**Product:** one-step cleaver for optical fibre, a hand tool for bench and field

**Who needs it and why**
- Splicing crews break stripped glass fibre square before fusion splicing.
- Tools that need several hand movements are slow, and their results vary with the user.

**Must work with**
- IEC 60793 fibre: 0.125 mm glass in 0.25 mm coating
- 0.9 mm tight buffer, 3.0 mm round cord, flat 3 x 2 mm drop cable

**Goals**
- One press makes the cut. The tool is then ready again, with no resetting stroke.
- End face square within 0.5 degrees
- Cleave length settable from 10 to 16 mm, in 1 mm steps
- Thumb force of 20 N at most; a rough press of 25 N does no harm
- Opens by itself after the cut, with 25 mm of finger room over the fibre
- 40,000 cleaves before a new cutting edge must be bought
- Users can renew and reset the edge themselves with small hexagon keys

**Limits**
- Fits a case pocket of 100 x 85 x 60 mm when closed
- 300 g at most
- Stays shut in the case, with nothing left under pressure that could take a set

**Environment and safety**
- Dust, vans, rough benches
- Runs dry: oil on the glass spoils a splice
- Glass offcuts are kept on the tool and don't spill when it is turned over

**Business**
- 2,000 a year
- Middle-priced trade tool: cost matters, but cut quality comes first
- Bright metallic red finish that doesn't flake
- We are a small toolmaker. Our own shop and regional suppliers cover machining, casting, sheet and press work, plastic and rubber moulding, springs, heat treatment and finishing, and we buy catalogue parts freely.

---

**What one press has to do**

Glass breaks square when it is held on both sides, nicked at right angles and bent over the nick. One press must therefore clamp, score and bend, in that order. The return must re-arm the blade without touching fibre. Speed and clamp force shouldn't come from the thumb, so springs do the work and the lid only times them.

**A blade that passes three fibres at one height**

The coverings need three grooves, which put the glass at y = -1.5, -0.2 and 2.1 mm. The blade's edge rises only 0.06 mm above the fibre's underside. A blade on a swinging arm would be simpler, but under a fibre halfway up a 60 mm tool its radius is at most about 30 mm. Over the 3.6 mm spread its edge would vary by 1.8²/(2 x 30) = 0.05 mm, nearly the whole bite. The blade therefore runs straight, on a bought size 7 ball rail. A plain slide would be cheaper, but it would have to run dry on a drive force of little more than 1 N.

The blade is a carbide disc, 20 mm across, with 24 positions. At an expected 2,000 cleaves each, that is 48,000. A straight edge with as many places of the same length would be 63 mm long, too much beside a hinge in an 85 mm pocket.

The stroke is 11.5 mm. Latched, the disc's top is 2.5 mm short of the first fibre and 0.32 mm below the fibre line there. At the end it is 5.4 mm past the last fibre and 1.6 mm below, clear of the cut ends. The drive spring (0.3 wire, 21 coils, 0.089 N/mm) gives about 2.3 N at the latch and 1.2 N at the end.

**A lid in two pieces**

With a one-piece lid, clamp force would follow the thumb, and no lid travel would be left to trip the blade after the pads close. So a press plate hangs inside the lid on the same 5 mm shaft, with a clamp spring between them. The pads meet, the plate stops, and the lid goes on for 4 degrees. The spring (2.37 N/mm) rises from 9.5 to 15.8 N. At the thumb dish that is 15.8 x 38/49.5 = 12 N.

In this overtravel a rod in the lid pushes down the sprung release pin that holds the slider. The latch is 0.8 mm deep and the rod pushes 1.5 mm, so the blade starts about 2.3 degrees after the pads close.

**Bending the glass at the right moment**

An anvil with a 2 mm wide rubber strip slides in the press plate. A cam beside the blade holds it 1.1 mm up until the last 0.7 mm of the run. Then it drops, and its strip stops 0.5 mm below the fibre's axis. The fibre's top starts 0.06 mm above that axis, so it is pushed down 0.56 mm. With 4 mm of free fibre on each side, and pads that let it tilt, the bending stress is 3 x 72,000 x 0.0625 x 0.56/4² = 470 MPa. Stiffer clamping raises it, so the drop must be proved on samples.

**Opening and re-arming**

A torsion spring of 1.1 mm wire round the shaft lifts the plate, which carries the lid. A lever on the plate reaches into the body and pushes the slider forward. It touches the slider only at 4.7 degrees, when the pads are 3 mm apart, so the fibre is free by then. But freed glass lies on the lower pads with its underside level with the disc's top, so a touch isn't ruled out. Before release the arm must be made to dip on the way back, which the model lacks. The latch catches at 39 degrees. At 45 the lever lands on a rubber buffer under the deck, away from glass dust. The lever is 2.28 mm stainless spring steel, because it also takes the blow of a forced lid.

**Holding the covering, keeping the scraps**

The holder's grooves set each covering's axis level with its top face, and so with the pads. Ticks mark 10 to 17 mm from the blade. Magnets pull a steel flap shut, and its stepped rubber pad nips each covering by 0.095 mm. The flap stops on a set screw in a lug on the holder. Coated fibre stands 0.125 mm out of its groove, so over the empty holder the pad hangs 0.125 - 0.095 = 0.03 mm clear. Without the stop, the magnets would press the pad for as long as the tool lay shut. A fixed stop wouldn't do, as moulded pads vary by about 0.1 mm; the screw is set to each. The bin sits on the other side, under a lid with its own pair of magnets.

**Materials and processes at 2,000 a year**

Body, side panel and lid are milled from 6061 and anodised red. Die casting would need costly tools, and its usual alloys don't take a bright anodised colour. Milling asks for round corners: the body's pocket is 28.5 mm deep with 3.5 mm radii. It opens sideways under the panel, so floor and deck stay in one piece with the rail's seat.

Press plate, holder and slider are also milled 6061. Anvil, blade arm and release pin rub without oil, so they are 420 stainless, hardened at the rubbing faces. Flap, lever and anvil guide are laser cut. The bin and its lid are moulded in ABS. The bin has draft and mostly even walls; the lid's rim, arms and magnet boss taper by 1 degree, as straight ones would drag in the mould. The clamp pads are vulcanised onto ground steel seats, which leaves no glue line to upset jaw height.

Blade, rail, magnets, screws, dowels, ball plunger and rubber feet are bought. The same feet serve as buffers.

**Order of assembly**

Release pin, two of the buffers and the rail go into the open side of the body, then the slider with its springs, the rear buffer, the arm and the blade. Lower jaws follow. The press plate is built up with anvil, upper jaws and lever, and set on the body with the torsion spring. Clamp spring and lid go on, and the shaft, collar and cross pin hold them. Transport lock, holder, flap and panel come next. The flap's stop screw is turned until a 0.03 mm feeler just slides under the pad. The blade is set on sample fibres before the bin goes on.

**Check against the brief**

- **Size:** met. It is 90 x 74.5 x 53.5 mm over feet and bin hinge, and about 55 high with the lid locked.
- **Mass:** my own aim was 220 g. The pieces add up to an estimated 267 g, inside the 300 g limit; to be weighed.
- **Coverings and cleave length:** met in size, with all four coverings and ticks from 10 to 17 mm. The grip is still to be tested, with the flap on its stop. The weak spot is a thin covering: a cord or drop cable 0.1 mm under size lies loose, as the nip is only 0.095 mm; the pad must be moulded thicker over the trough.
- **Squareness:** to be tested.
- **One press, no reset:** met in geometry only. The torque margin is thin: an estimated 72 N·mm after friction against 64 needed at the latch. With the lid spring 10% weak and the drive spring 10% strong, it is about 65 against 67, and the slider wouldn't latch. The lid spring must be made stronger, then tested with strong drive springs.
- **Thumb force:** met by calculation, about 13 N with the trip's small share.
- **Rough press:** to be tested. Past the 4 degree stop, extra force does reach the pads; 25 N at the dish puts about 28 N on them, after the lift of the lid spring.
- **Finger room:** met straight above the fibre, where nothing overhangs at 45 degrees. Behind it, the anvil's toe comes within about 24 mm.
- **Edge life:** to be tested.
- **Renewing the edge:** met with hexagon keys. The bin comes off by one screw, the disc and arm lock are reached through the panel, and the height screw through the floor. The price is that the bin must come off each time. For a new disc the panel comes off too, by two more screws, as the 3.8 mm head of the disc's screw doesn't pass its 3.5 mm key hole.
- **Transport:** met for the clamp pads and the flap's pad. A slide blocks the lever with the lid 1.3 degrees open, so the clamp pads stay at least 0.7 mm apart, and the stop screw keeps the flap's pad 0.03 mm off the holder. The rear buffer stays lightly pressed if the slider is left resting on it, which misses the brief; its set is to be tested, and the lock must be changed to close only on a latched slider. Until then the tool must be locked with its slider latched, clear of the rear buffer; below 9.5 x 38/49.5 = 7.3 N at the dish, shutting the lid can't trip it.
- **Offcuts:** the bin lid is held by an estimated 3 N, to be tested. There is no chute, so short offcuts are lifted into the bin by hand. This misses the brief: until then bare glass lies loose, and can spill, be thrown at the user as the lid springs up, or snap off in the skin. Before release, the tool must hold each offcut from the cut until it is in the shut bin, with no hand on the glass. The model still lacks this.
- **Dry running:** to be tested, as the rubbing pairs and the ball rail must all last without added oil.
- **Dust, vans and rough benches:** not shown. Glass dust can fall through the deck's window into the rail's pocket, so a shield must be worked out, and drops and shaking tested.
- **Finish:** met with anodising, which doesn't flake as paint can.
- **Cost:** not costed. The many milled pieces are the main risk.

One more weakness remains: the lid isn't damped, so a loose tool can hop when it is let go at once. It needs a damper, which isn't drawn yet.

design.py (build123d, millimetres) builds the pieces and their assembly, and ends with product, the parts list, where each made piece names the folder of its shop programs. Its other words: bodies: what moves as one, the first standing still; joins: how the copies of a body hold; joints: a tree, each at 0 in the pose drawn; after: joints that move first; holds_by: the pair that keeps a setting, or hand, or load; lifted: off the floor for this move; flexible: thin and springy; stops: copies that meet at the end of a range; followers: pushed along until they touch; springs: their two ends; order: each copy with the way it comes from, and how far; show: about six seconds of the product at work; yearly: how many are made in a year; spec: the ratings, loads, sizes and flows of such a product; aside: pushed off its place meanwhile. Part 1 of 2:

FILE: design.py
"""One-step optical fibre cleaver: the lid clamps the fibre, trips a sprung blade slider, and cocks it again as it rises."""
from math import cos, radians, sin, sqrt, tan

from build123d import *


def turned(point, angle):
    a = radians(angle)
    return point[0] * cos(a) - point[1] * sin(a), point[0] * sin(a) + point[1] * cos(a)


# Body: x = 0 is the blade's plane, y = 0 the middle of the pads, z = 0 its underside
FRONT, REAR, DECK, SEAM, EDGE = -30.5, 44, 26.5, 13.5, 1
WING_X, WING_Y = -29.5, 11
BODY_PLAN = [(SEAM, FRONT), (SEAM, REAR), (-19.5, REAR, 2), (-19.5, 28, 6), (-18, 24, 6), (-18, WING_Y, 4.5), (WING_X, WING_Y, 2),
             (WING_X, -WING_Y, 2), (-18.5, -WING_Y, 4.5), (-18.5, -20.5, 3), (-14.5, FRONT, 2)]
LEDGE_X, LEDGE_Z, LEDGE_CORNER, LEDGE_ROOT, LEDGE_EDGE, BED_X, BED_Z = -42, 19.5, 3.5, -24.5, 0.6, -13.5, 25
LEDGE_SIDE = [(LEDGE_ROOT, WING_Y), (LEDGE_X + LEDGE_CORNER, WING_Y, 1), (LEDGE_X, WING_Y - LEDGE_CORNER, 1)]
LEDGE_PLAN = LEDGE_SIDE + [(x, -y, *rest) for x, y, *rest in LEDGE_SIDE[::-1]]
HINGE_Y, HINGE_Z, SHAFT_D, LUG_X, LUG_R = 38, 32, 5, (7.5, 12.5), 4.5
WINDOW_X, WINDOW_Y = (-3.5, 5), (-18.5, 17)
ARM_SLOT_X, ARM_SLOT_Y = (WINDOW_X[0], 1.5), (10, 27)
TRACK_X, TRACK_Y, TRACK_Z, TRACK_R = -15, (-24, 37), (2.5, 23.5), 3.5  # slider pocket
LEVER_SLOT_X, LEVER_SLOT_Y, LEVER_SLOT_Z, LEVER_SLOT_R = (-3, 5.8), (25, 41.3), 8.2, 2.9
PANEL_SCREWS = [(-26.5, 14), (40.5, 14)]
PANEL_X, PANEL_SEAT, BIN_X = 20, 15, 17
PANEL_PLAN = [(SEAM, FRONT), (15.5, FRONT, 2), (PANEL_X, -20.5, 3), (PANEL_X, 37, 3), (17, REAR, 2), (SEAM, REAR)]
FEET, FOOT_D, FOOT_H, FOOT_SINK = [(-10, -24), (-23.5, 0), (-13.5, 38)], 8, 2.2, 1.2
PANEL_FEET, PANEL_FOOT_D = [(16.3, -21.8), (16.7, 36.5)], 5
M2, M2_CLEAR, M2_HEAD, M2_DEEP, M2_WASHER, BUTTON_D, BUTTON_H = 2, 2.2, 4.2, 5, (5, 0.3), 3.5, 1.3
CORNER = 1.7  # inside corners that a 3.175 cutter leaves
PLAY, GRIP = 0.05, 0.02  # a side on slides; on the diameter of a hole that a dowel is pressed into

# Clamp: the fibre lies between the pads at FIBRE_Z
FIBRE_Z, PAD_X, PAD_L, PAD_W, PAD_T = 30, 7, 9, 4, 1
SEAT_H, SEAT_L, SEAT_EAR, SEAT_SCREW_Y, PAD_PROUD = FIBRE_Z - DECK, 12.6, 1.3, 8.5, 0.2
SEAT_SCREWS = [(i * PAD_X, j * SEAT_SCREW_Y) for i in (-1, 1) for j in (-1, 1)]

# Lid, press plate and lever: built about the hinge axis
OPEN, HEEL_OPEN, OVERTRAVEL = 45, 52, 4  # the lever lands on its buffer at the first; the lid's heel stays clear of the deck up to the second
LID_W, LID_REAR_W, LID_TOP, LID_UNDER, LID_REAR = 12.5, 19.5, 20.5, 5.5, 6  # widths from the middle
LID_FRONT, NOSE, NOSE_W, NOSE_T, NOSE_EDGE = -53, -59.5, 7, 2.5, 0.7
WAIST_Y, CROWN_Y, CROWN_END, BEVEL_X, BEVEL = (-24, -11), -24, (1.5, 12.5), 10, 41
LID_SIDE = [(NOSE_W, NOSE), (LID_W, LID_FRONT + 1.3), (LID_W, WAIST_Y[0], 12), (LID_REAR_W, WAIST_Y[1], 5), (LID_REAR_W, LID_REAR)]
LID_PLAN = LID_SIDE + [(-x, *rest) for x, *rest in LID_SIDE[::-1]]
EAR_X, EAR_R, HEEL_FLANK = 12.7, 5, -47  # the heel's flank runs into the ear at this angle, so that it cannot wedge on the deck
DISH_Y, DISH_DEEP, DISH_R = -49.5, 0.8, (60, 16)
FLUTE_Y, FLUTE_Z, FLUTE_D, FLUTE_DEEP = (-50, -34), 14, 3.175, 0.35
CROSS_PIN, CROSS_PIN_D, CROSS_PIN_L = (-50, 8.5), 2, 24
PLATE_W, PLATE_Y, PLATE_LIP, PLATE_TOP, BEAM_W, BEAM_UNDER = 9, (-48.7, -20), -51, 11.5, 7.4, 4.5
PLATE_UNDER, LIP_UNDER = FIBRE_Z + SEAT_H - HINGE_Z, CROSS_PIN[1] + CROSS_PIN_D / 2
ROOF = PLATE_TOP * cos(radians(OVERTRAVEL)) - PLATE_LIP * sin(radians(OVERTRAVEL))  # lands on the plate's lip
ROOF_STEP, ROOF_REAR, ROOF_END = -6, 11.5, 1.2
CLAMP_SEAT_D, CLAMP_SEAT_Z = 7.4, (10.5, 19)
CLAMP_ROOM_D = 9  # the lid's pocket, which swings forward round the clamp spring in the overtravel
BUSH_D, BUSH_L, BUSH_TIGHT, BUSH_LEAD = 6.5, 2.5, 0.03, 0.2
FORK_X, FORK_Y, FORK_TOP = BEAM_W - BUSH_L, -9.5, 8
BUSH_BORE, SHAFT_CLEAR = SHAFT_D + BUSH_TIGHT, SHAFT_D + 2 * PLAY  # a bush closes as it is pressed in
LEVER_X, LEVER_T, LEVER_W, LEVER_EYE, LEVER_SCREWS = 2.5, 2.28, 3.6, 4.4, [(-16, 7.3), (-11, 7.3)]
LEVER_KNEE, LEVER_REACH, LEVER_LEAN, LEVER_TIP_R, LEVER_FLAT = (-0.3, -8.3), 23, 10, 2.5, 5.3  # below the deck
PUSH_D, PUSH_L, PUSH_X = 2, 8, -2.7  # pressed right through the lever
LEVER_TIP = (-LEVER_REACH * sin(radians(LEVER_LEAN)), -LEVER_REACH * cos(radians(LEVER_LEAN)))
LEVER_ELBOW = tuple(a + b for a, b in zip(LEVER_TIP, turned((LEVER_FLAT, 0), OPEN)))  # from tip to elbow it lies level under the buffer when the lid is open
LID_BUFFER = (ARM_SLOT_X[1] + FOOT_D / 2, (WINDOW_Y[1] + LEVER_SLOT_Y[0]) / 2)  # under the deck
HEAD_D, HEAD_L, HEAD_SLOT, COLLAR_D, COLLAR_L, COLLAR_BORE = 7, 3, (0.9, 1.2), 7.5, 4, 3.5
SHAFT_END, SHAFT_PLAY, SHAFT_LEAD, BREAK = LID_REAR_W + 0.1, 0.04, 2, 0.3

# Anvil: slides in the press plate, between the pads
ANVIL_Y, ANVIL_W, ANVIL_L, ANVIL_H, ANVIL_STEP = 1.4, 6.6, 9, 6.7, 0.8
ANVIL_DROP, ANVIL_LIFT, ANVIL_ROOM = 0.5, 1.1, 1.6  # its rubber bends the fibre by the first, the cam lifts it by the second
STRIP_W, STRIP_L, STRIP_T, STRIP_SINK, STRIP_R = 2, 5.4, 1.5, 0.6, 0.5  # narrow, so that 4 of fibre stay free to bend on each side
ANVIL_END, STRIP_Z = ANVIL_L / 2 - ANVIL_STEP, FIBRE_Z - ANVIL_DROP - HINGE_Z - PLATE_UNDER
ANVIL_FACE = STRIP_Z + STRIP_T - STRIP_SINK
TOE_W, TOE_L, TOE_H, ANVIL_SEAT = 1.7, 1.6, 3.4, (-0.8, 1.4)  # the spring stands toward the toe, so that the anvil does not cock
GUIDE_T, GUIDE_W, GUIDE_SCREW_Y, GUIDE_PLAY = 1.21, 9.4, 8.3, 0.3
PLATE_SCREWS = [(x, y - HINGE_Y) for x, y in SEAT_SCREWS + [(0, ANVIL_Y + j * GUIDE_SCREW_Y) for j in (-1, 1)]]

# Slider, blade arm and release pin: the first two are built about the blade's axis
BLADE_D, BLADE_T, BLADE_BORE, BLADE_BEVEL, BLADE_Y = 20, 2, 4, 1.7, 7.5  # spare carbide disc, 20 x 4 x 2; it ends its run 1.6 under the rearmost fibre
BLADE_Z = FIBRE_Z - BLADE_D / 2  # the edge stands 0.06 above the clamped fibre's underside
STROKE, COCKED = 11.5, 13  # the latch holds at the first; the lever pushes on to the second
RAIL_L, RAIL_W, RAIL_H, RAIL_PITCH, RAIL_SINK, RAIL_Z = 39, 7, 4.8, 15, 2.3, 11.2  # miniature profile rail, size 7
RAIL_SCREWS, RAIL_SHOULDER = [(i * RAIL_PITCH / 2, RAIL_Z) for i in (-1, 1)], 1
CARRIAGE_L, CARRIAGE_W, CARRIAGE_H, CARRIAGE_HOLES = 22.5, 17, 8, (8, 12)
SLIDER_X, SLIDER_T, SLIDER_Y, SLIDER_UNDER, SLIDER_BLOCK_X = TRACK_X + CARRIAGE_H, 4, (-15, 27.3), -16.9, 6.2
SLIDER_FACE, SLIDER_CBORE, SLIDER_SINK = SLIDER_X + SLIDER_T, 4, 2.1
SLIDER_SCREWS = [(i * CARRIAGE_HOLES[0] / 2, RAIL_Z - BLADE_Z + j * CARRIAGE_HOLES[1] / 2) for j in (1, -1) for i in (-1, 1)]
STRIKER_Y = HINGE_Y - LEVER_REACH * sin(radians(LEVER_LEAN + OPEN)) - PUSH_D / 2 + COCKED - BLADE_Y
ARM_T, ARM_UNDER, ARM_PIVOT, PIVOT_D, ARM_LOCK, ARM_LOCK_D, POST_D, POST_L = 2, -9, (15, -5), 2, (7.5, -9.9), 2.6, BLADE_BORE - 0.01, 1.8
TAIL_Z, TAIL_BLOCK_X, TAIL_BLOCK_Y, TAIL_BLOCK_TOP = (-11.3, 0.7), 1.3, (18.5, 24), -12
ARM_SEAT, ARM_SEAT_D, ARM_SEAT_Z = (-1.3, 21.3), 3.2, -15.8  # a spring under its tail keeps the arm on the height screw
CAM_Y = ANVIL_Y + ANVIL_END + 0.7 - BLADE_Y  # the toe drops in the last 0.7 of the run
CAM_TOP = HINGE_Z + PLATE_UNDER + ANVIL_FACE - TOE_H + ANVIL_LIFT - BLADE_Z
HEIGHT_SCREW, HEIGHT_SCREW_D = (-1.6, -11), 2.5
KEY_HOLE, KEY_HOLE_D = (HEIGHT_SCREW[0], HEIGHT_SCREW[1] + BLADE_Y - COCKED), 3.5  # with the lid open a key reaches the height screw through the floor,
SIDE_KEY_HOLES = [(y + BLADE_Y - COCKED, z + BLADE_Z) for y, z in ((0, 0), ARM_LOCK)]  # and the blade and lock screws through the panel, behind the bin
WASHER_D, WASHER_T = 8, 1.2
DRIVE_X, DRIVE_Z, DRIVE_SEAT, DRIVE_BORE, DRIVE_BORE_L = 3.2, 6.6, 9, 4.2, 6
ROD_D, ROD_L, ROD_HEAD_D, ROD_HEAD_L = 2.5, 26.5, 4.2, 1
NEST_X, NEST_Y, NEST_R = (DRIVE_X - ROD_HEAD_D / 2 - 0.1, DRIVE_X + ROD_HEAD_D / 2 + 0.1), TRACK_Y[0] + 1.6, 3.5  # the rod's head centres in this hollow of the front wall
ROD_Y = NEST_Y - sqrt(NEST_R ** 2 - (ROD_HEAD_D / 2) ** 2)
RELEASE, RELEASE_D, RELEASE_L, RELEASE_Z, RELEASE_FOOT_D, RELEASE_FOOT_T = (-5.6, 14.4), 2.5, 11.5, 21.5, 8, 0.8
RELEASE_COLLAR, CLIP_Z, CLIP_D, CLIP_T, CLIP_GROOVE, LATCH = 3.8, 9, 1.9, 0.5, 0.6, 0.8
RELEASE_SHANK, RELEASE_COLLAR_L = RELEASE_D - 0.04, TRACK_Z[1] - RELEASE_Z - LATCH
TRIP, TRIP_HOLE, TRIP_L, TRIP_GAP = (RELEASE[0], RELEASE[1] - HINGE_Y), 4.6, 16, 0.15
TRIP_Z = RELEASE_Z + RELEASE_L + LATCH + TRIP_GAP - HINGE_Z
TRIP_SEAT, TRIP_RELIEF = TRIP_Z + TRIP_L, (2.3, 0.5)  # the rod is pressed home on the step that the reamer leaves
TRIP_PUSH = -TRIP[1] * tan(radians(OVERTRAVEL)) - TRIP_GAP
CATCH_Y = RELEASE[1] - BLADE_Y + STROKE - sqrt((RELEASE_FOOT_D / 2) ** 2 - (SLIDER_FACE - RELEASE[0]) ** 2)
CATCH_Z, LANE_Z, LANE_END = RELEASE_Z + RELEASE_FOOT_T - BLADE_Z, -0.4, 2.4  # the release pin's foot runs in the lane under the catch
ARM_OUTLINE = [(-14, ARM_UNDER, 1), (1.5, ARM_UNDER, 4), (6.5, -13, 2), (10, -13, 2), (13, TAIL_Z[0], 4), (STRIKER_Y, TAIL_Z[0]),
               (STRIKER_Y, TAIL_Z[1]), (22, TAIL_Z[1], 1), (20, LANE_Z, 2), (LANE_END, LANE_Z, 1.3), (LANE_END, CATCH_Z, 1.3), (CATCH_Y, CATCH_Z),
               (CATCH_Y, CAM_TOP, 0.5), (CAM_Y, CAM_TOP, 0.3), (CAM_Y, 3.5, 4), (-14, -6, 1)]
BUFFER, TRAVEL = (-7, 15.8), TRACK_Y[1] - TRACK_Y[0] - 2 * FOOT_H - (SLIDER_Y[1] - SLIDER_Y[0])  # from buffer to buffer

# Transport lock on the underside
LOCK_X, LOCK_L, LOCK_THROW, LOCK_SLOT_Y, LOCK_BASE, LOCK_SINK, LOCK_Y = 1.8, 7.7, 4, 32.5, 6.2, 1, (28.5, 40.5)
LOCK_GAP, LOCK_STEM = (LOCK_SINK - 0.1, TRACK_Z[0] + 0.1), (LOCK_SLOT_Y + PLAY, TRACK_Y[1] - PLAY)
LOCK_FINGER = HINGE_Y + LEVER_TIP[0] - LEVER_TIP_R - 0.5
DETENT_Z, DETENT_D, PLUNGER_D, PLUNGER_L, PLUNGER_BALL, PLUNGER_STROKE = 4.5, 1.3, 3, 7, 1.5, 0.4
DETENT_X = LOCK_X + (LOCK_L + LOCK_THROW) / 2

# Holder: x is the distance from the blade, z = 0 its underside
HOLDER_X, HOLDER_Y, HOLDER_H = (-46.7, -9.1), 8.5, FIBRE_Z - BED_Z
HOLDER_SCREWS, HOLDER_SINK, HOLDER_TAP = [(-38.3, -5.3), (-21.5, -5.3)], 2.3, 4.5
MAGNETS, MAGNET_D, MAGNET_H = [(-32.4, -5.3), (-26.8, -5.3)], 5, 3
VEES = [(-0.2, 0.25), (-1.5, 0.9)]  # IEC 60793 coated fibre of 0.25, and tight buffer of 0.9
CORD_Y, CORD_D, CORD_DEEP, DROP_DEEP = 2.1, 3.175, 1.5, 1  # jacketed cord of 3.0 lies in the trough, flat drop cable of 3 x 2 on its shoulders
TICKS, TICK_DEEP = [(length, -5 if length < 15 else -3) for length in range(10, 18)], 0.2  # cleave length, and where its tick ends
NICK_X, NICK_Y, NICK_DEEP = (-40, -35.5), (-2.7, -0.2), 0.3
FLAP_X, FLAP_W, FLAP_PIN, FLAP_PIN_D, FLAP_LUG_L, FLAP_LUG_R = -27.2, 15.6, (6.5, 6.3), 2, 4.6, 2
FLAP_T, FLAP_TOP, FLAP_STEP, FLAP_KINK, FLAP_TAB, FLAP_TAB_ANGLE, FLAP_TAB_R, FLAP_OPEN = 0.76, 3.2, -10.4, -19.3, 7, 30, 3, 110
FLAP_TAIL, FLAP_AIR = (2.8, 0.4), 0.2  # air over the magnets
FLAP_REST, REST_W, REST_Y, REST_H = (-29.6, -9.9), 2.2, -12, 4.5  # the shut flap rests on a set screw in this lug of the holder
FLAP_PAD_L, FLAP_PAD_Y, FLAP_PAD_T, FLAP_LAND, FLAP_NIP = 14, (-2.3, 4), 2.5, (-0.8, 0.5), 0.095  # stepped to nip each covering alike, yet clear the empty holder
BLOCK_Y, BLOCK_Z, BLOCK_R = (FLAP_STEP + 2 * FLAP_T, FLAP_LUG_R), (HOLDER_H + FLAP_PAD_T - FLAP_PIN[1], FLAP_TOP - FLAP_T), 1
FLAP_GAP = (FLAP_X - FLAP_W / 2 - 0.2, FLAP_X + FLAP_W / 2 + 0.2)
FLAP_STOP = FLAP_PIN[1] + turned((FLAP_TAIL[0] - 2 * FLAP_T, FLAP_TOP - 2 * FLAP_T), -FLAP_OPEN)[1] - 2 * FLAP_T  # the open flap's tail rests here
FLAP_HIGH, FLAP_LOW = FLAP_TOP - FLAP_T / 2, HOLDER_H + FLAP_AIR - FLAP_PIN[1] + FLAP_T / 2
FLAP_LINE = [(FLAP_TAIL[0] - FLAP_T / 2, FLAP_TAIL[1]), (FLAP_TAIL[0] - FLAP_T / 2, FLAP_HIGH), (FLAP_STEP + FLAP_T / 2, FLAP_HIGH), (FLAP_STEP + FLAP_T / 2, FLAP_LOW),
             (FLAP_KINK, FLAP_LOW), (FLAP_KINK - FLAP_TAB * cos(radians(FLAP_TAB_ANGLE)), FLAP_LOW + FLAP_TAB * sin(radians(FLAP_TAB_ANGLE)))]  # middle of the sheet

# Scrap bin: x = 0 lies on the side panel
BIN_W, BIN_L, BIN_Z, BIN_WALL, BIN_DRAFT, BIN_R = 21.2, 31.6, (0.5, 24.8), 1.4, 2, 2
BIN_PIN, BIN_PIN_D, KNUCKLE_R, KNUCKLE_L, BIN_ARM_L, BIN_OPEN = (23.8, 22.5), 1.5, 2.1, 8.6, 3.5, 120
BIN_ARMS, BIN_ARM_HOLE, BIN_PIN_L = (KNUCKLE_L / 2 + 0.2, -KNUCKLE_L / 2 - 0.2 - BIN_ARM_L), 1.8, 16
BIN_HEEL = turned((BIN_W - 0.15 - BIN_PIN[0], -1.5), BIN_OPEN)  # meets the bin's wall when the lid is open
BIN_LID_L, BIN_LID_BOW, BIN_LID_RECESS, BIN_LID_DRAFT = 34, 3.6, (17, 28.6, 0.25), 1
BIN_SCREW, BIN_CHANNEL_R, BIN_BOSS_D, BIN_BOSS_L = (0, 3.2), 2.8, 3.4, BIN_WALL - 0.04  # the panel's boss takes the screw's force off the plastic
BIN_PEG, BIN_PEG_L = SIDE_KEY_HOLES[0], 2.5
BIN_MAGNET, BIN_MAGNET_D, BIN_MAGNET_H, BIN_MAGNET_Z, BIN_MAGNET_BOSS = (4.8, 11), 4, 2, 23.2, 6.2  # a pair keeps the lid shut

# Coil springs: wire, outside diameter, active coils, free length, fitted length
CLAMP_SPRING = (0.7, 7, 4, 12.5, CLAMP_SEAT_Z[1] - CLAMP_SEAT_Z[0])
ANVIL_SPRING = (0.25, 3, 8, 9.5, 6)
RELEASE_SPRING = (0.2, 3.2, 4, 8, RELEASE_Z + CLIP_Z - DECK)
ARM_SPRING = (0.5, 3, 4, 5.7, TAIL_Z[0] - ARM_SEAT_Z)
DRIVE_SPRING = (0.3, 3.8, 21, 36.5, BLADE_Y + SLIDER_Y[0] + DRIVE_BORE_L - ROD_Y - ROD_HEAD_L)
# Torsion spring of music wire that lifts the lid and cocks the slider, on its sleeve; one leg ends on the deck, the other reaches under the plate's beam
COIL_WIRE, COIL_R, COIL_PITCH, COIL_X, COIL_TURNS, COIL_HEADINGS = 1.1, 4.7, 1.12, -4.3, 5, (1.5, 187)
COIL_LEGS = ((HINGE_Z - DECK - (COIL_R + COIL_WIRE / 2) * cos(radians(COIL_HEADINGS[0]))) / sin(radians(COIL_HEADINGS[0])), 12)
COIL_WOUND, COIL_PRELOAD = 360 * COIL_TURNS + COIL_HEADINGS[1] - COIL_HEADINGS[0], 108
SLEEVE_D, SLEEVE_X, SLEEVE_L = 7.8, -4.8, 7.2

LOW = (Align.CENTER, Align.CENTER, Align.MIN)
HIGH = (Align.CENTER, Align.CENTER, Align.MAX)


def outline(*corners):
    """A face through corners (u, v) or (u, v, radius)."""
    face = Face(Wire.make_polygon([c[:2] for c in corners]))
    for u, v, radius in (c for c in corners if len(c) == 3):
        face = face.fillet_2d(radius, [face.vertices().sort_by_distance((u, v, 0))[0]])
    return face if face.normal_at().Z > 0 else -face


def panel(us, vs, radius=0):
    """A rectangle between two spans."""
    return outline(*[(us[i], vs[j], radius)[:3 if radius else 2] for i, j in ((0, 0), (1, 0), (1, 1), (0, 1))])


def along_x(face, x0, x1):
    return extrude(Plane.YZ.offset(x0) * face, x1 - x0, dir=(1, 0, 0), mode=Mode.PRIVATE)


def along_y(face, y0, y1):
    return extrude(Plane.XZ.offset(-y0) * face, y1 - y0, dir=(0, 1, 0), mode=Mode.PRIVATE)


def along_z(face, z0, z1):
    return extrude(Plane.XY.offset(z0) * face, z1 - z0, dir=(0, 0, 1), mode=Mode.PRIVATE)


def cut(*shapes):
    add(list(shapes), mode=Mode.SUBTRACT)


def holes(plane, points, d, depth):
    """Holes that go down from a plane."""
    cut(*[Solid.make_cylinder(d / 2, depth, Plane(plane.from_local_coords((*p, 0)), z_dir=-plane.z_dir)) for p in points])


def disc(centre, r):
    return Pos(*centre) * Face(Wire.make_circle(r))

def make_body():
    with BuildPart() as body:
        add(along_z(outline(*BODY_PLAN), 0, DECK))
        chamfer([e for e in body.edges().group_by(Axis.Z)[-1] if e.center().X < SEAM - 1], EDGE)
        cut(along_z(panel((LEDGE_X, BED_X), (-WING_Y - 1, WING_Y + 1), 2), BED_Z, DECK), along_z(panel((LEDGE_X, LEDGE_ROOT), (-WING_Y, WING_Y)), LEDGE_Z, DECK))
        ledge = along_z(outline(*LEDGE_PLAN), LEDGE_Z, BED_Z)
        add(ledge.chamfer(LEDGE_EDGE, None, ledge.edges().group_by(Axis.Z)[-1].sort_by(Axis.X)[:-1]))
        with Locations([(LEDGE_ROOT, j * (WING_Y + LEDGE_EDGE), BED_Z) for j in (-1, 1)]):
            Cone(0, 2 * LEDGE_EDGE, 2 * LEDGE_EDGE, align=HIGH, mode=Mode.SUBTRACT)  # the chamfer runs out
        lug = panel((HINGE_Y - LUG_R, HINGE_Y + LUG_R), (DECK, HINGE_Z)) + disc((HINGE_Y, HINGE_Z), LUG_R)
        add([along_x(lug, *LUG_X), along_x(lug, -LUG_X[1], -LUG_X[0])])
        cut(along_x(panel(TRACK_Y, TRACK_Z, TRACK_R), TRACK_X + RAIL_SHOULDER, SEAM),
            along_x(panel(TRACK_Y, (RAIL_Z - RAIL_W / 2, TRACK_Z[1]), TRACK_R), TRACK_X, SEAM),  # the rail lies on this shoulder
            along_z(panel(WINDOW_X, WINDOW_Y, CORNER), TRACK_Z[1], DECK),
            along_z(panel(ARM_SLOT_X, ARM_SLOT_Y, CORNER), TRACK_Z[1], DECK))
        (left, right), (front, rear) = LEVER_SLOT_X, LEVER_SLOT_Y
        cut(along_z(outline((left, front), (right, front, CORNER), (right, rear, LEVER_SLOT_R), (left, rear, LEVER_SLOT_R)), LEVER_SLOT_Z, DECK))
        cut(along_x(disc((NEST_Y, DRIVE_Z), NEST_R) + panel((NEST_Y, NEST_Y + 2 * NEST_R), (DRIVE_Z - NEST_R, DRIVE_Z + NEST_R)), *NEST_X))
        cut(along_x(panel((LOCK_SLOT_Y, TRACK_Y[1]), (-3, LOCK_BASE + 3), 2), LOCK_X, SEAM),
            along_z(panel((LOCK_X - 2, SEAM + 3), (LOCK_Y[0] - 0.5, LOCK_Y[1] + 0.5), 2.1), 0, LOCK_SINK))
        side, top = Plane.YZ.offset(SEAM), Plane.XY.offset(DECK)
        holes(side, [(HINGE_Y, HINGE_Z)], SHAFT_D, 2 * SEAM)
        holes(side, PANEL_SCREWS, M2, M2_DEEP + 1)
        holes(Plane.YZ.offset(TRACK_X), RAIL_SCREWS, M2, M2_DEEP)
        holes(top, SEAT_SCREWS, M2, DECK - TRACK_Z[1])
        holes(top, [RELEASE], RELEASE_D, DECK - TRACK_Z[1])
        holes(Plane.XY.offset(BED_Z), HOLDER_SCREWS, M2, HOLDER_TAP)
        holes(Plane.XY.offset(FOOT_SINK), FEET, FOOT_D + 0.4, FOOT_SINK)
        holes(Plane.XY.offset(TRACK_Z[0]), [KEY_HOLE], KEY_HOLE_D, TRACK_Z[0])
        holes(Plane.XZ.offset(-TRACK_Y[1]), [(DETENT_X, DETENT_Z)], PLUNGER_D, REAR - TRACK_Y[1])
    return body.part


def make_side_panel():
    with BuildPart() as side:
        add(along_z(outline(*PANEL_PLAN), 0, DECK))
        chamfer([e for e in side.edges().group_by(Axis.Z)[-1] if e.center().X > SEAM + 0.1], EDGE)
        end = BIN_LID_L / 2 + 0.6
        cut(along_z(outline((BIN_X, -end, 3), (PANEL_X + 1, -end - 2), (PANEL_X + 1, end + 2), (BIN_X, end, 3)), 0, DECK))
        holes(Plane.YZ.offset(PANEL_X), PANEL_SCREWS, M2_CLEAR, PANEL_X - SEAM)
        holes(Plane.YZ.offset(PANEL_X), PANEL_SCREWS, M2_HEAD, PANEL_X - PANEL_SEAT)
        add(along_x(disc(BIN_SCREW, BIN_BOSS_D / 2), BIN_X, BIN_X + BIN_BOSS_L))
        holes(Plane.YZ.offset(PANEL_X), [BIN_SCREW], M2, PANEL_X - SEAM)
        holes(Plane.YZ.offset(BIN_X), SIDE_KEY_HOLES, KEY_HOLE_D, BIN_X - SEAM)
    return side.part


def make_lid():
    heel = (LID_REAR, (LID_REAR * sin(radians(HEEL_OPEN)) - HINGE_Z + DECK) / cos(radians(HEEL_OPEN)))
    with BuildSketch() as profile:
        with BuildLine():
            Polyline(CROWN_END, (LID_REAR, 3.5), heel, turned((EAR_R, 0), HEEL_FLANK))
            RadiusArc(turned((EAR_R, 0), HEEL_FLANK), (-EAR_R, 0), EAR_R)
            FilletPolyline((-EAR_R, 0), (-EAR_R, LID_UNDER), (LID_FRONT, LID_UNDER), radius=2)
            FilletPolyline((LID_FRONT, LID_UNDER), (LID_FRONT, LID_TOP - NOSE_T), (NOSE, LID_TOP - NOSE_T), radius=5)
            Polyline((NOSE, LID_TOP - NOSE_T), (NOSE, LID_TOP), (CROWN_Y, LID_TOP))
            TangentArc((CROWN_Y, LID_TOP), CROWN_END, tangent=(1, 0))
        make_face()
    with BuildPart() as lid:
        add(along_z(outline(*LID_PLAN), -EAR_R, LID_TOP))
        chamfer([e for e in lid.edges().group_by(Axis.Z)[-1] if e.center().Y < LID_FRONT - 1], NOSE_EDGE)
        add(along_x(profile.face(), -LID_REAR_W, LID_REAR_W), mode=Mode.INTERSECT)
        foot = BEVEL_X + (LID_TOP + EAR_R) * tan(radians(BEVEL))
        add(along_y(outline((-foot, -EAR_R), (foot, -EAR_R), (BEVEL_X, LID_TOP), (-BEVEL_X, LID_TOP)), NOSE, LID_REAR), mode=Mode.INTERSECT)
        cut(Pos(0, DISH_Y, LID_TOP - DISH_DEEP + DISH_R[0]) * Rot(90, 0, 0) * Solid.make_torus(DISH_R[0] - DISH_R[1], DISH_R[1]))
        flute = Solid.make_cylinder(FLUTE_D / 2, FLUTE_Y[1] - FLUTE_Y[0], Plane.XZ.offset(-FLUTE_Y[1])) + [Pos(0, y) * Solid.make_sphere(FLUTE_D / 2) for y in FLUTE_Y]
        cut(*[Pos(i * (LID_W + FLUTE_D / 2 - FLUTE_DEEP), 0, FLUTE_Z) * flute for i in (-1, 1)])
        room = (-PLATE_W - 0.5, PLATE_W + 0.5)
        cut(along_z(panel((-EAR_X, EAR_X), (-2 * EAR_R, 2 * EAR_R)), -EAR_R, LID_UNDER),
            along_z(panel(room, (PLATE_LIP - 0.5, ROOF_STEP), 2.1), 0, ROOF),
            along_z(panel(room, (PLATE_Y[1], ROOF_END), 2.1), 0, ROOF_REAR))
        holes(Plane.XY.offset(CLAMP_SEAT_Z[1]), [(0, -HINGE_Y)], CLAMP_ROOM_D, LID_TOP)
        holes(Plane.XY.offset(TRIP_SEAT), [TRIP], RELEASE_D - GRIP, TRIP_L)
        holes(Plane.XY.offset(TRIP_SEAT + TRIP_RELIEF[1]), [TRIP], *TRIP_RELIEF)
        holes(Plane.YZ.offset(LID_REAR_W), [(0, 0)], BUSH_D, 2 * LID_REAR_W)
        holes(Plane.YZ.offset(LID_W), [CROSS_PIN], CROSS_PIN_D - GRIP, 2 * LID_W)
    return lid.part


def make_press_plate():
    back, front = turned((LUG_R, 0), 53), turned((LUG_R, 0), 220)
    side = outline((PLATE_LIP, PLATE_TOP), (PLATE_LIP, LIP_UNDER), (PLATE_Y[0], LIP_UNDER), (PLATE_Y[0], PLATE_UNDER), (PLATE_Y[1], PLATE_UNDER),
                   (PLATE_Y[1], BEAM_UNDER), (FORK_Y, BEAM_UNDER, 3), front, back, (-8, PLATE_TOP, 3)) + disc((0, 0), LUG_R)
    with BuildPart() as plate:
        add(along_x(side, -PLATE_W, PLATE_W))
        plan = panel((-PLATE_W, PLATE_W), (PLATE_LIP, PLATE_Y[1]), 2.5) + panel((-BEAM_W, BEAM_W), (PLATE_Y[1] - 5, LUG_R))
        add(along_z(plan, -LUG_R, PLATE_TOP), mode=Mode.INTERSECT)
        cut(along_z(panel((-FORK_X, FORK_X), (FORK_Y, 10), CORNER), -LUG_R, FORK_TOP),
            along_x(panel((LEVER_SCREWS[0][0] - 3.5, FORK_Y + 2), (-LUG_R, PLATE_TOP - 1.5), CORNER), LEVER_X, PLATE_W))
        with Locations((0, ANVIL_Y - HINGE_Y)):
            cut(along_z(panel((-ANVIL_W / 2 - PLAY, ANVIL_W / 2 + PLAY), (-ANVIL_L / 2 - PLAY, ANVIL_L / 2 + PLAY), CORNER), 0, PLATE_UNDER + ANVIL_H + ANVIL_ROOM))
        holes(Plane.XY.offset(PLATE_UNDER + M2_DEEP), PLATE_SCREWS, M2, M2_DEEP)
        holes(Plane.XY.offset(PLATE_TOP), [(0, -HINGE_Y)], CLAMP_SEAT_D, PLATE_TOP - CLAMP_SEAT_Z[0])
        holes(Plane.XY.offset(PLATE_TOP), [TRIP], TRIP_HOLE, PLATE_TOP)
        holes(Plane.YZ.offset(LEVER_X), LEVER_SCREWS, M2, M2_DEEP)
        holes(Plane.YZ.offset(BEAM_W), [(0, 0)], BUSH_D, 2 * BEAM_W)
    return plate.part


def make_return_lever():
    with BuildPart() as lever:
        with BuildSketch(Plane.YZ) as side:
            for a, b, width in ((*LEVER_SCREWS, LEVER_W + 1.6), (LEVER_SCREWS[1], LEVER_KNEE, LEVER_W),
                                (LEVER_KNEE, LEVER_ELBOW, LEVER_W), (LEVER_ELBOW, LEVER_TIP, 2 * LEVER_TIP_R)):
                SlotCenterPoint((Vector(a) + Vector(b)) / 2, b, width)
            Circle(LEVER_EYE)  # the hinge shaft carries it here
            fillet([v for v in side.vertices() if abs(Vector(v.X, v.Y).length - LEVER_EYE) < 0.01 and abs(v.Y) > 0.1], 2)
            Circle(SHAFT_CLEAR / 2, mode=Mode.SUBTRACT)
            with Locations(LEVER_TIP):
                Circle((PUSH_D - GRIP) / 2, mode=Mode.SUBTRACT)
            with Locations(LEVER_SCREWS):
                Circle(M2_CLEAR / 2, mode=Mode.SUBTRACT)
        extrude(amount=LEVER_T)
    return lever.part


def make_hinge_shaft():
    with BuildPart() as shaft:
        Cylinder(HEAD_D / 2, HEAD_L, align=LOW)
        Cylinder((SHAFT_D - SHAFT_PLAY) / 2, 2 * SHAFT_END - SHAFT_LEAD, align=HIGH)
        with Locations((0, 0, -2 * SHAFT_END)):
            Cone((COLLAR_BORE - SHAFT_PLAY) / 2, (SHAFT_D - SHAFT_PLAY) / 2, SHAFT_LEAD, align=LOW)  # draws each bore into line as it goes in
        Cylinder((COLLAR_BORE - SHAFT_PLAY) / 2, 2 * SHAFT_END + COLLAR_L, align=HIGH)
        chamfer(shaft.edges().filter_by(GeomType.CIRCLE).group_by(Axis.Z)[-1] + shaft.edges().group_by(Axis.Z)[0], BREAK)
        with Locations((0, 0, HEAD_L)):
            Box(HEAD_D, *HEAD_SLOT, align=HIGH, mode=Mode.SUBTRACT)
    return shaft.part


def make_collar():
    with BuildPart() as collar:
        Cylinder(COLLAR_D / 2, COLLAR_L, align=LOW)
        chamfer(collar.edges().filter_by(GeomType.CIRCLE), BREAK)
        Hole(COLLAR_BORE / 2)
        holes(Plane.YZ.offset(COLLAR_D / 2), [(0, COLLAR_L / 2)], M2, COLLAR_D / 2)
    return collar.part


def make_hinge_bush():
    with BuildPart() as bush:
        Cylinder((BUSH_D + BUSH_TIGHT) / 2, BUSH_L, align=LOW)
        chamfer(bush.edges().filter_by(GeomType.CIRCLE), BUSH_LEAD)
        Hole(BUSH_BORE / 2)
    return bush.part


def make_spring_sleeve():
    with BuildPart() as sleeve:
        Cylinder(SLEEVE_D / 2, SLEEVE_L, align=LOW)
        chamfer(sleeve.edges().filter_by(GeomType.CIRCLE), BUSH_LEAD)
        Hole(SHAFT_CLEAR / 2)
    return sleeve.part


def make_pad_seat():
    with BuildPart() as seat:
        with BuildSketch():
            SlotCenterToCenter(2 * SEAT_SCREW_Y, PAD_W, rotation=90)
        extrude(amount=SEAT_EAR)
        Box(PAD_W, SEAT_L, SEAT_H - PAD_PROUD, align=LOW)
        with Locations((0, 0, SEAT_H - PAD_T)):
            Box(PAD_W, PAD_L, PAD_T, align=LOW, mode=Mode.SUBTRACT)
        with GridLocations(0, 2 * SEAT_SCREW_Y, 1, 2):
            Hole(M2_CLEAR / 2)
    return seat.part


def make_clamp_pad():
    """Rubber of 60 Shore A, vulcanised onto its seat, so that the mould sets the height of the whole jaw."""
    with BuildPart() as pad:
        Box(PAD_W, PAD_L, PAD_T, align=LOW)
    return pad.part


def make_anvil_pad():
    with BuildPart() as pad:
        with BuildSketch():
            RectangleRounded(STRIP_W, STRIP_L, STRIP_R)
        extrude(amount=STRIP_T)
    return pad.part


def make_flap_pad():
    (front, rear), coated, buffered = FLAP_PAD_Y, VEES[0][1], VEES[1][1]
    with BuildPart() as pad:
        with BuildSketch(Plane.YZ):
            add(panel(FLAP_PAD_Y, (coated / 2 - FLAP_NIP, FLAP_PAD_T)))
            cut(panel((front, FLAP_LAND[0]), (0, buffered / 2 - FLAP_NIP)), panel((FLAP_LAND[1], rear), (0, DROP_DEEP - FLAP_NIP)),
                disc((CORD_Y, CORD_DEEP - FLAP_NIP - CORD_D / 2), CORD_D / 2))
        extrude(amount=FLAP_PAD_L / 2, both=True)
    return pad.part


def make_anvil():
    end = ANVIL_END
    with BuildPart() as anvil:
        with BuildSketch():
            RectangleRounded(ANVIL_W, ANVIL_L, CORNER)
        extrude(amount=ANVIL_H)
        add(along_z(panel((-ANVIL_W / 2, ANVIL_W / 2), (-end, end), 0.8), ANVIL_FACE, 0))
        add(along_z(panel((-ANVIL_W / 2, TOE_W - ANVIL_W / 2), (end - TOE_L, end), 0.79), ANVIL_FACE - TOE_H, ANVIL_FACE))  # rides on the cam
        cut(along_z(panel((-STRIP_W / 2 - PLAY, STRIP_W / 2 + PLAY), (-end, end)), ANVIL_FACE, ANVIL_FACE + STRIP_SINK))
        holes(Plane.XY.offset(ANVIL_H), [ANVIL_SEAT], ANVIL_SPRING[1] + 0.3, ANVIL_SPRING[4] - ANVIL_ROOM)
    return anvil.part


def make_anvil_guide():
    with BuildPart() as guide:
        with BuildSketch():
            RectangleRounded(GUIDE_W, 2 * GUIDE_SCREW_Y + 4.6, 2)
            RectangleRounded(ANVIL_W + 2 * GUIDE_PLAY, 2 * (ANVIL_END + GUIDE_PLAY), 0.8, mode=Mode.SUBTRACT)
            with GridLocations(0, 2 * GUIDE_SCREW_Y, 1, 2):
                Circle(M2_CLEAR / 2, mode=Mode.SUBTRACT)
        extrude(amount=GUIDE_T)
    return guide.part

def make_slider():
    front, top = SLIDER_Y[0], ARM_UNDER - 1
    with BuildPart() as slider:
        add(along_x(panel(SLIDER_Y, (SLIDER_UNDER, 0)), SLIDER_X, SLIDER_FACE))
        chamfer(slider.edges().filter_by(Axis.X).group_by(Axis.Y)[-1].sort_by(Axis.Z)[0], 2)
        add(along_x(panel((front, front + DRIVE_SEAT), (SLIDER_UNDER, top)), SLIDER_FACE, SLIDER_BLOCK_X))
        add(along_x(panel(TAIL_BLOCK_Y, (SLIDER_UNDER, TAIL_BLOCK_TOP)), SLIDER_FACE, TAIL_BLOCK_X))
        face, end = Plane.YZ.offset(SLIDER_FACE), Plane.XZ.offset(-front)
        holes(face, SLIDER_SCREWS, M2_CLEAR, SLIDER_T)
        holes(face, SLIDER_SCREWS[:2], SLIDER_CBORE, SLIDER_SINK)
        holes(face, [ARM_LOCK], M2, SLIDER_T)
        holes(face, [ARM_PIVOT], PIVOT_D - GRIP, SLIDER_T)
        holes(Plane.XY.offset(top), [HEIGHT_SCREW], HEIGHT_SCREW_D, top - SLIDER_UNDER)
        holes(Plane.XY.offset(TAIL_BLOCK_TOP), [ARM_SEAT], ARM_SEAT_D, TAIL_BLOCK_TOP - ARM_SEAT_Z)
        holes(end, [(DRIVE_X, DRIVE_Z - BLADE_Z)], DRIVE_BORE, DRIVE_BORE_L)
        holes(end, [(DRIVE_X, DRIVE_Z - BLADE_Z)], ROD_D + 0.3, DRIVE_SEAT)
    return slider.part


def make_blade_arm():
    """Carries the blade, the anvil's cam and the catch; the lever pushes its tail."""
    with BuildPart() as arm:
        add(along_x(outline(*ARM_OUTLINE), -ARM_T, 0))
        add(along_x(disc((0, 0), POST_D / 2), 0, POST_L))  # 4 g6, for the bore of the spare blade
        holes(Plane.YZ.offset(POST_L), [(0, 0)], M2, POST_L + ARM_T)
        holes(Plane.YZ, [ARM_PIVOT], PIVOT_D + 0.03, ARM_T)
        holes(Plane.YZ, [ARM_LOCK], ARM_LOCK_D, ARM_T)  # the blade's height is set by 0.5 each way
    return arm.part


def make_blade():
    rim, half = BLADE_D / 2, BLADE_T / 2
    with BuildPart() as blade:
        with BuildSketch(Plane.XZ):
            Polygon((BLADE_BORE / 2, -half), (rim - BLADE_BEVEL, -half), (rim, 0), (rim - BLADE_BEVEL, half), (BLADE_BORE / 2, half), align=None)
        revolve(axis=Axis.Z)
    return blade.part


def make_blade_washer():
    with BuildPart() as washer:
        Cylinder(WASHER_D / 2, WASHER_T, align=LOW)
        chamfer(washer.edges().group_by(Axis.Z)[-1], BREAK)
        Hole(M2_CLEAR / 2)
    return washer.part


def make_release_pin():
    with BuildPart() as pin:
        Cylinder(RELEASE_SHANK / 2, RELEASE_L, align=LOW)
        chamfer(pin.edges().group_by(Axis.Z)[-1], BREAK)
        Cylinder(RELEASE_FOOT_D / 2, RELEASE_FOOT_T, align=LOW)
        Cylinder(RELEASE_COLLAR / 2, RELEASE_COLLAR_L, align=LOW)  # stops under the deck
        cut(along_z(disc((0, 0), RELEASE_D) - disc((0, 0), CLIP_D / 2), CLIP_Z + CLIP_T - CLIP_GROOVE, CLIP_Z + CLIP_T))
    return pin.part


def make_spring_rod():
    with BuildPart() as rod:
        Cylinder(ROD_D / 2, ROD_L, align=LOW)
        Cylinder(ROD_HEAD_D / 2, ROD_HEAD_L, align=LOW)
    return rod.part


def make_transport_lock():
    (front, rear), (under, floor), (neck, wall), finger = LOCK_Y, LOCK_GAP, LOCK_STEM, LOCK_FINGER
    with BuildPart() as lock:
        add(along_x(outline((front, -0.6), (rear, -0.6), (rear, under), (wall, under), (wall, LOCK_BASE), (finger, LOCK_BASE), (finger, 10.5),
                            (front, 10.5), (front, floor), (neck, floor), (neck, under), (front, under)), 0, LOCK_L))
        cut(along_y(disc((LOCK_L / 2, -6), 6), front, rear))  # finger scoop
        with Locations(*[Plane.XZ.offset(-wall) * Pos((LOCK_L + i * LOCK_THROW) / 2, DETENT_Z) for i in (-1, 1)]):
            Cone(DETENT_D / 2, 0, DETENT_D / 2, align=LOW, mode=Mode.SUBTRACT)
    return lock.part


def vee(depth):
    return outline((0, -depth), (depth, 0), (-depth, 0))


def make_holder():
    lug = panel((FLAP_PIN[0] - FLAP_LUG_R, FLAP_PIN[0] + FLAP_LUG_R), (HOLDER_H, FLAP_PIN[1])) + disc(FLAP_PIN, FLAP_LUG_R)
    left, right = FLAP_GAP
    with BuildPart() as holder:
        add(along_z(panel(HOLDER_X, (-HOLDER_Y, HOLDER_Y)), 0, HOLDER_H))
        near, far = FLAP_REST[0] - REST_W, FLAP_REST[0] + REST_W
        add(along_z(outline((HOLDER_X[0], 0), (HOLDER_X[0], -HOLDER_Y), (near, -HOLDER_Y, CORNER), (near, REST_Y, 1), (far, REST_Y, 1),
                            (far, -HOLDER_Y, CORNER), (HOLDER_X[1], -HOLDER_Y), (HOLDER_X[1], 0)), 0, REST_H))
        add([along_x(lug, left - FLAP_LUG_L, left), along_x(lug, right, right + FLAP_LUG_L)])
        cut(along_z(panel((BED_X, 0), (-HOLDER_Y, HOLDER_Y)), 0, DECK - BED_Z + 0.1),
            along_z(panel((left, right), (FLAP_PIN[0] - FLAP_LUG_R - 0.2, HOLDER_Y + 3), 1.2), FLAP_STOP, HOLDER_H))
        cut(along_x(disc((CORD_Y, HOLDER_H - CORD_DEEP + CORD_D / 2), CORD_D / 2), *HOLDER_X),
            along_x(panel((CORD_Y - CORD_D / 2, CORD_Y + CORD_D / 2), (HOLDER_H - DROP_DEEP, HOLDER_H)), *HOLDER_X),
            *[along_x(Pos(y, HOLDER_H) * vee(d / sqrt(2)), *HOLDER_X) for y, d in VEES])
        cut(*[along_x(Pos(y, HOLDER_H) * vee(NICK_DEEP), *NICK_X) for y in NICK_Y],
            *[along_y(Pos(-length, HOLDER_H) * vee(TICK_DEEP), -HOLDER_Y, end) for length, end in TICKS])
        top = Plane.XY.offset(HOLDER_H)
        holes(top, HOLDER_SCREWS, M2_CLEAR, HOLDER_H)
        holes(top, HOLDER_SCREWS, M2_HEAD, HOLDER_SINK)
        holes(top, MAGNETS, MAGNET_D + 0.1, MAGNET_H)
        holes(top, [FLAP_REST], M2, HOLDER_H)
        holes(Plane.YZ, [FLAP_PIN], FLAP_PIN_D - GRIP, -HOLDER_X[0])
    return holder.part


def make_flap():
    with BuildPart() as flap:
        with BuildSketch(Plane.YZ):
            with BuildLine():
                FilletPolyline(*FLAP_LINE, radius=1.5 * FLAP_T)
            trace(line_width=FLAP_T)
        extrude(amount=FLAP_W / 2, both=True)
        fillet([e for e in flap.edges() if abs(e.length - FLAP_T) < 0.01 and e.center().Y < FLAP_LINE[-1][0] + 0.1], FLAP_TAB_R)
    return flap.part


def make_flap_block():
    (front, rear), (under, top) = BLOCK_Y, BLOCK_Z
    with BuildPart() as block:
        with BuildSketch(Plane.YZ):
            add([outline((front, under), (rear, under), (rear, top, BLOCK_R), (front, top)), panel((-rear, rear), (0, under))])
            Circle(FLAP_LUG_R)
            Circle(FLAP_PIN_D / 2 + PLAY, mode=Mode.SUBTRACT)
        extrude(amount=FLAP_W / 2, both=True)
    return block.part


def drafted(us, vs, z0, z1, radius, draft):
    """A tub that narrows downward from z1, but for its wall at us[0]."""
    def ring(z):
        less = (z1 - z) * tan(radians(draft))
        return Pos(0, 0, z) * outline((us[0], vs[0] + less), (us[1] - less, vs[0] + less, radius), (us[1] - less, vs[1] - less, radius), (us[0], vs[1] - less))
    return Solid.make_loft([ring(z0).outer_wire(), ring(z1).outer_wire()], ruled=True)


def bin_channel(wall, x0):
    """The arch under the bin through which a key reaches its screw, or that arch with a wall round it."""
    r, slant = BIN_CHANNEL_R + wall, (BIN_SCREW[1] - BIN_Z[0]) * tan(radians(BIN_DRAFT))
    legs = outline((-r - slant, BIN_Z[0]), (r + slant, BIN_Z[0]), (r, BIN_SCREW[1]), (-r, BIN_SCREW[1]))
    return along_x(legs + (disc(BIN_SCREW, r) & panel((-r, r), (BIN_SCREW[1], BIN_Z[1]))), x0, BIN_W)


def make_bin():
    low, high = BIN_Z
    with BuildPart() as box:
        add(drafted((0, BIN_W), (-BIN_L / 2, BIN_L / 2), low, high, BIN_R, BIN_DRAFT))
        neck = panel((BIN_W - 1, BIN_PIN[0]), (BIN_PIN[1] - KNUCKLE_R, BIN_PIN[1] + KNUCKLE_R))
        add(along_y(neck + disc(BIN_PIN, KNUCKLE_R), -KNUCKLE_L / 2, KNUCKLE_L / 2))
        inside = (BIN_WALL - BIN_L / 2, BIN_L / 2 - BIN_WALL)
        room = [Pos(0, 0, z) * panel((BIN_WALL + (high - z) * tan(radians(0.7)), BIN_W - BIN_WALL - (high - z) * tan(radians(BIN_DRAFT))),
                                     [v * (1 - (high - z) * tan(radians(BIN_DRAFT)) / inside[1]) for v in inside], 0.8) for z in (low + BIN_WALL, high)]
        hollow = Solid.make_loft([f.outer_wire() for f in room], ruled=True)
        (x, y), r, top = BIN_MAGNET, BIN_MAGNET_BOSS / 2, BIN_MAGNET_Z - 0.1
        post = drafted((0, x + r), (y - r, BIN_L), low, top, r, -1)
        cut(hollow.fillet(0.6, hollow.edges().group_by(Axis.Z)[0]) - bin_channel(BIN_WALL, 0) - post, bin_channel(0, BIN_WALL))
        holes(Plane.XY.offset(top), [BIN_MAGNET], BIN_MAGNET_D + 0.1, BIN_MAGNET_H)
        cut(Pos(x, y, low + BIN_WALL) * Solid.make_cone(1.45, 1.7, top - low - BIN_WALL))
        add(along_x(disc(BIN_PEG, KEY_HOLE_D / 2 - 0.1), -BIN_PEG_L, 0))
        holes(Plane.YZ.offset(BIN_WALL), [BIN_SCREW], BIN_BOSS_D + 0.2, BIN_WALL)
        holes(Plane.XZ.offset(KNUCKLE_L), [BIN_PIN], BIN_PIN_D, 2 * KNUCKLE_L)
    return box.part


def make_bin_lid():
    half, under, mid, slope = BIN_LID_L / 2, BIN_Z[1], BIN_W / 2 + 0.2, tan(radians(BIN_LID_DRAFT))
    px, pz = BIN_PIN
    rims = []
    for z in (under, DECK):  # rim, arms and boss narrow downward
        less = (DECK - z) * slope
        left, right, end = 0.2 + less, BIN_W + 0.2 - less, half - less
        with BuildSketch() as plan:
            with BuildLine():
                ThreePointArc((left, end), (mid, end + BIN_LID_BOW), (right, end))
                mirror(about=Plane.XZ)
                Line((left, -end), (left, end))
                Line((right, -end), (right, end))
            make_face()
            fillet(plan.vertices(), 1)
        rims.append((Pos(0, 0, z) * plan.face()).outer_wire())
    foot = pz - KNUCKLE_R
    arm = outline((BIN_W - 1, DECK), (BIN_W - 1, under), (px - KNUCKLE_R, under), (px - KNUCKLE_R + (under - foot) * slope, foot, 2), (px + 1.5, foot, 1),
                  (px + BIN_HEEL[0], pz + BIN_HEEL[1]), (px + 2.1, pz + 1, 2), (px - 0.8, DECK))
    tip = foot - 1
    lean = (DECK - tip) * slope
    with BuildPart() as arms:
        add([along_y(arm, y, y + BIN_ARM_L) for y in BIN_ARMS])
        cut(*[along_x(outline((y, DECK), (y + way * lean, tip), (y - way, tip), (y - way, DECK)), BIN_W - 2, px + 4)
              for start in BIN_ARMS for y, way in ((start, 1), (start + BIN_ARM_L, -1))])
    boss, seat, tall = BIN_MAGNET_BOSS / 2, (BIN_MAGNET_D + 0.1) / 2, under - BIN_MAGNET_Z
    with BuildPart() as lid:
        add(Solid.make_loft(rims, ruled=True))
        add(arms.solids())
        add(Pos(*BIN_MAGNET, BIN_MAGNET_Z) * Solid.make_cone(boss - tall * slope, boss, tall))
        cut(Pos(*BIN_MAGNET, BIN_MAGNET_Z) * Solid.make_cone(seat, seat - BIN_MAGNET_H * slope, BIN_MAGNET_H))
        width, length, deep = BIN_LID_RECESS
        with BuildSketch(Plane.XY.offset(DECK)):
            with Locations((mid, 0)):
                RectangleRounded(width, length, 1.2)
            for end in (length / 2 + 0.9, length / 2 + 2.5):
                for j in (-1, 1):
                    SlotArc(Edge.make_three_point_arc((mid - width / 2, j * end), (mid, j * (end + 2.2)), (mid + width / 2, j * end)), 0.5)
        extrude(amount=-deep, mode=Mode.SUBTRACT)
        holes(Plane.XZ.offset(half), [BIN_PIN], BIN_ARM_HOLE, 2 * half)
    return lid.part


def make_lid_spring():
    first, last = COIL_HEADINGS
    coil = Plane((COIL_X, 0, 0), (0, *turned((0, -1), first)), (1, 0, 0)) * Edge.make_helix(COIL_PITCH, COIL_PITCH * COIL_WOUND / 360, COIL_R)
    with BuildPart() as spring:
        with BuildSketch(Plane(coil @ 0, z_dir=coil % 0)):
            Circle(COIL_WIRE / 2)
        sweep(path=coil, is_frenet=True)
        for end, heading, length in zip((0, 1), (first + 180, last), COIL_LEGS):
            extrude(spring.faces().filter_by(GeomType.PLANE).sort_by_distance(coil @ end)[0], length, dir=(0, *turned((1, 0), heading)))
    return spring.part


def coil_spring(wire, outer, coils, free, fitted):
    with BuildPart() as spring:
        Cylinder(outer / 2, fitted, align=LOW)
        Hole(outer / 2 - wire)
    return spring.part


def make_clamp_spring():
    return coil_spring(*CLAMP_SPRING)


def make_anvil_spring():
    return coil_spring(*ANVIL_SPRING)


def make_release_spring():
    return coil_spring(*RELEASE_SPRING)


def make_arm_spring():
    return coil_spring(*ARM_SPRING)


def make_drive_spring():
    return coil_spring(*DRIVE_SPRING)


def socket(z, across, depth):
    with BuildSketch(Plane.XY.offset(z)) as key:
        RegularPolygon(across / 2, 6, major_radius=False)
    return extrude(key.sketch, -depth, mode=Mode.PRIVATE)


def make_screw(length):
    with BuildPart() as screw:
        Cylinder(1.9, 2, align=LOW)
        chamfer(screw.edges().group_by(Axis.Z)[-1], 0.15)
        Cylinder(M2 / 2, length, align=HIGH)
        cut(socket(2, 1.5, 1.1))
    return screw.part


def make_button_screw(length):
    with BuildPart() as screw:
        Cylinder(BUTTON_D / 2, BUTTON_H, align=LOW)
        fillet(screw.edges().group_by(Axis.Z)[-1], 0.9)
        Cylinder(M2 / 2, length, align=HIGH)
        cut(socket(BUTTON_H, 1.3, 0.8))
    return screw.part


def make_set_screw(d, length, key):
    with BuildPart() as screw:
        Cylinder(d / 2, length, align=HIGH)
        chamfer(screw.edges().group_by(Axis.Z)[0], d / 8)
        cut(socket(0, key, 0.9 * key))
    return screw.part


def make_dowel(d, length):
    with BuildPart() as dowel:
        Cylinder(d / 2, length, align=LOW)
        chamfer(dowel.edges().filter_by(GeomType.CIRCLE), d / 10)
    return dowel.part


def make_spring_pin(d, length):
    with BuildPart() as pin:
        Cylinder(d / 2, length, align=LOW)
        chamfer(pin.edges().filter_by(GeomType.CIRCLE), 0.15)
        Hole(0.38 * d)
    return pin.part


def make_clip():
    with BuildPart() as clip:
        Cylinder(2.25, CLIP_T, align=LOW)
        Hole(CLIP_D / 2)
        cut(along_z(outline((0, -0.8), (3, -1.1), (3, 1.1), (0, 0.8)), 0, CLIP_T))
    return clip.part


def make_washer(d, thickness):
    with BuildPart() as washer:
        Cylinder(d / 2, thickness, align=LOW)
        Hole(M2_CLEAR / 2)
    return washer.part


def make_foot(d, height):
    with BuildPart() as foot:
        Cone(0.425 * d, d / 2, height, align=HIGH)
    return foot.part
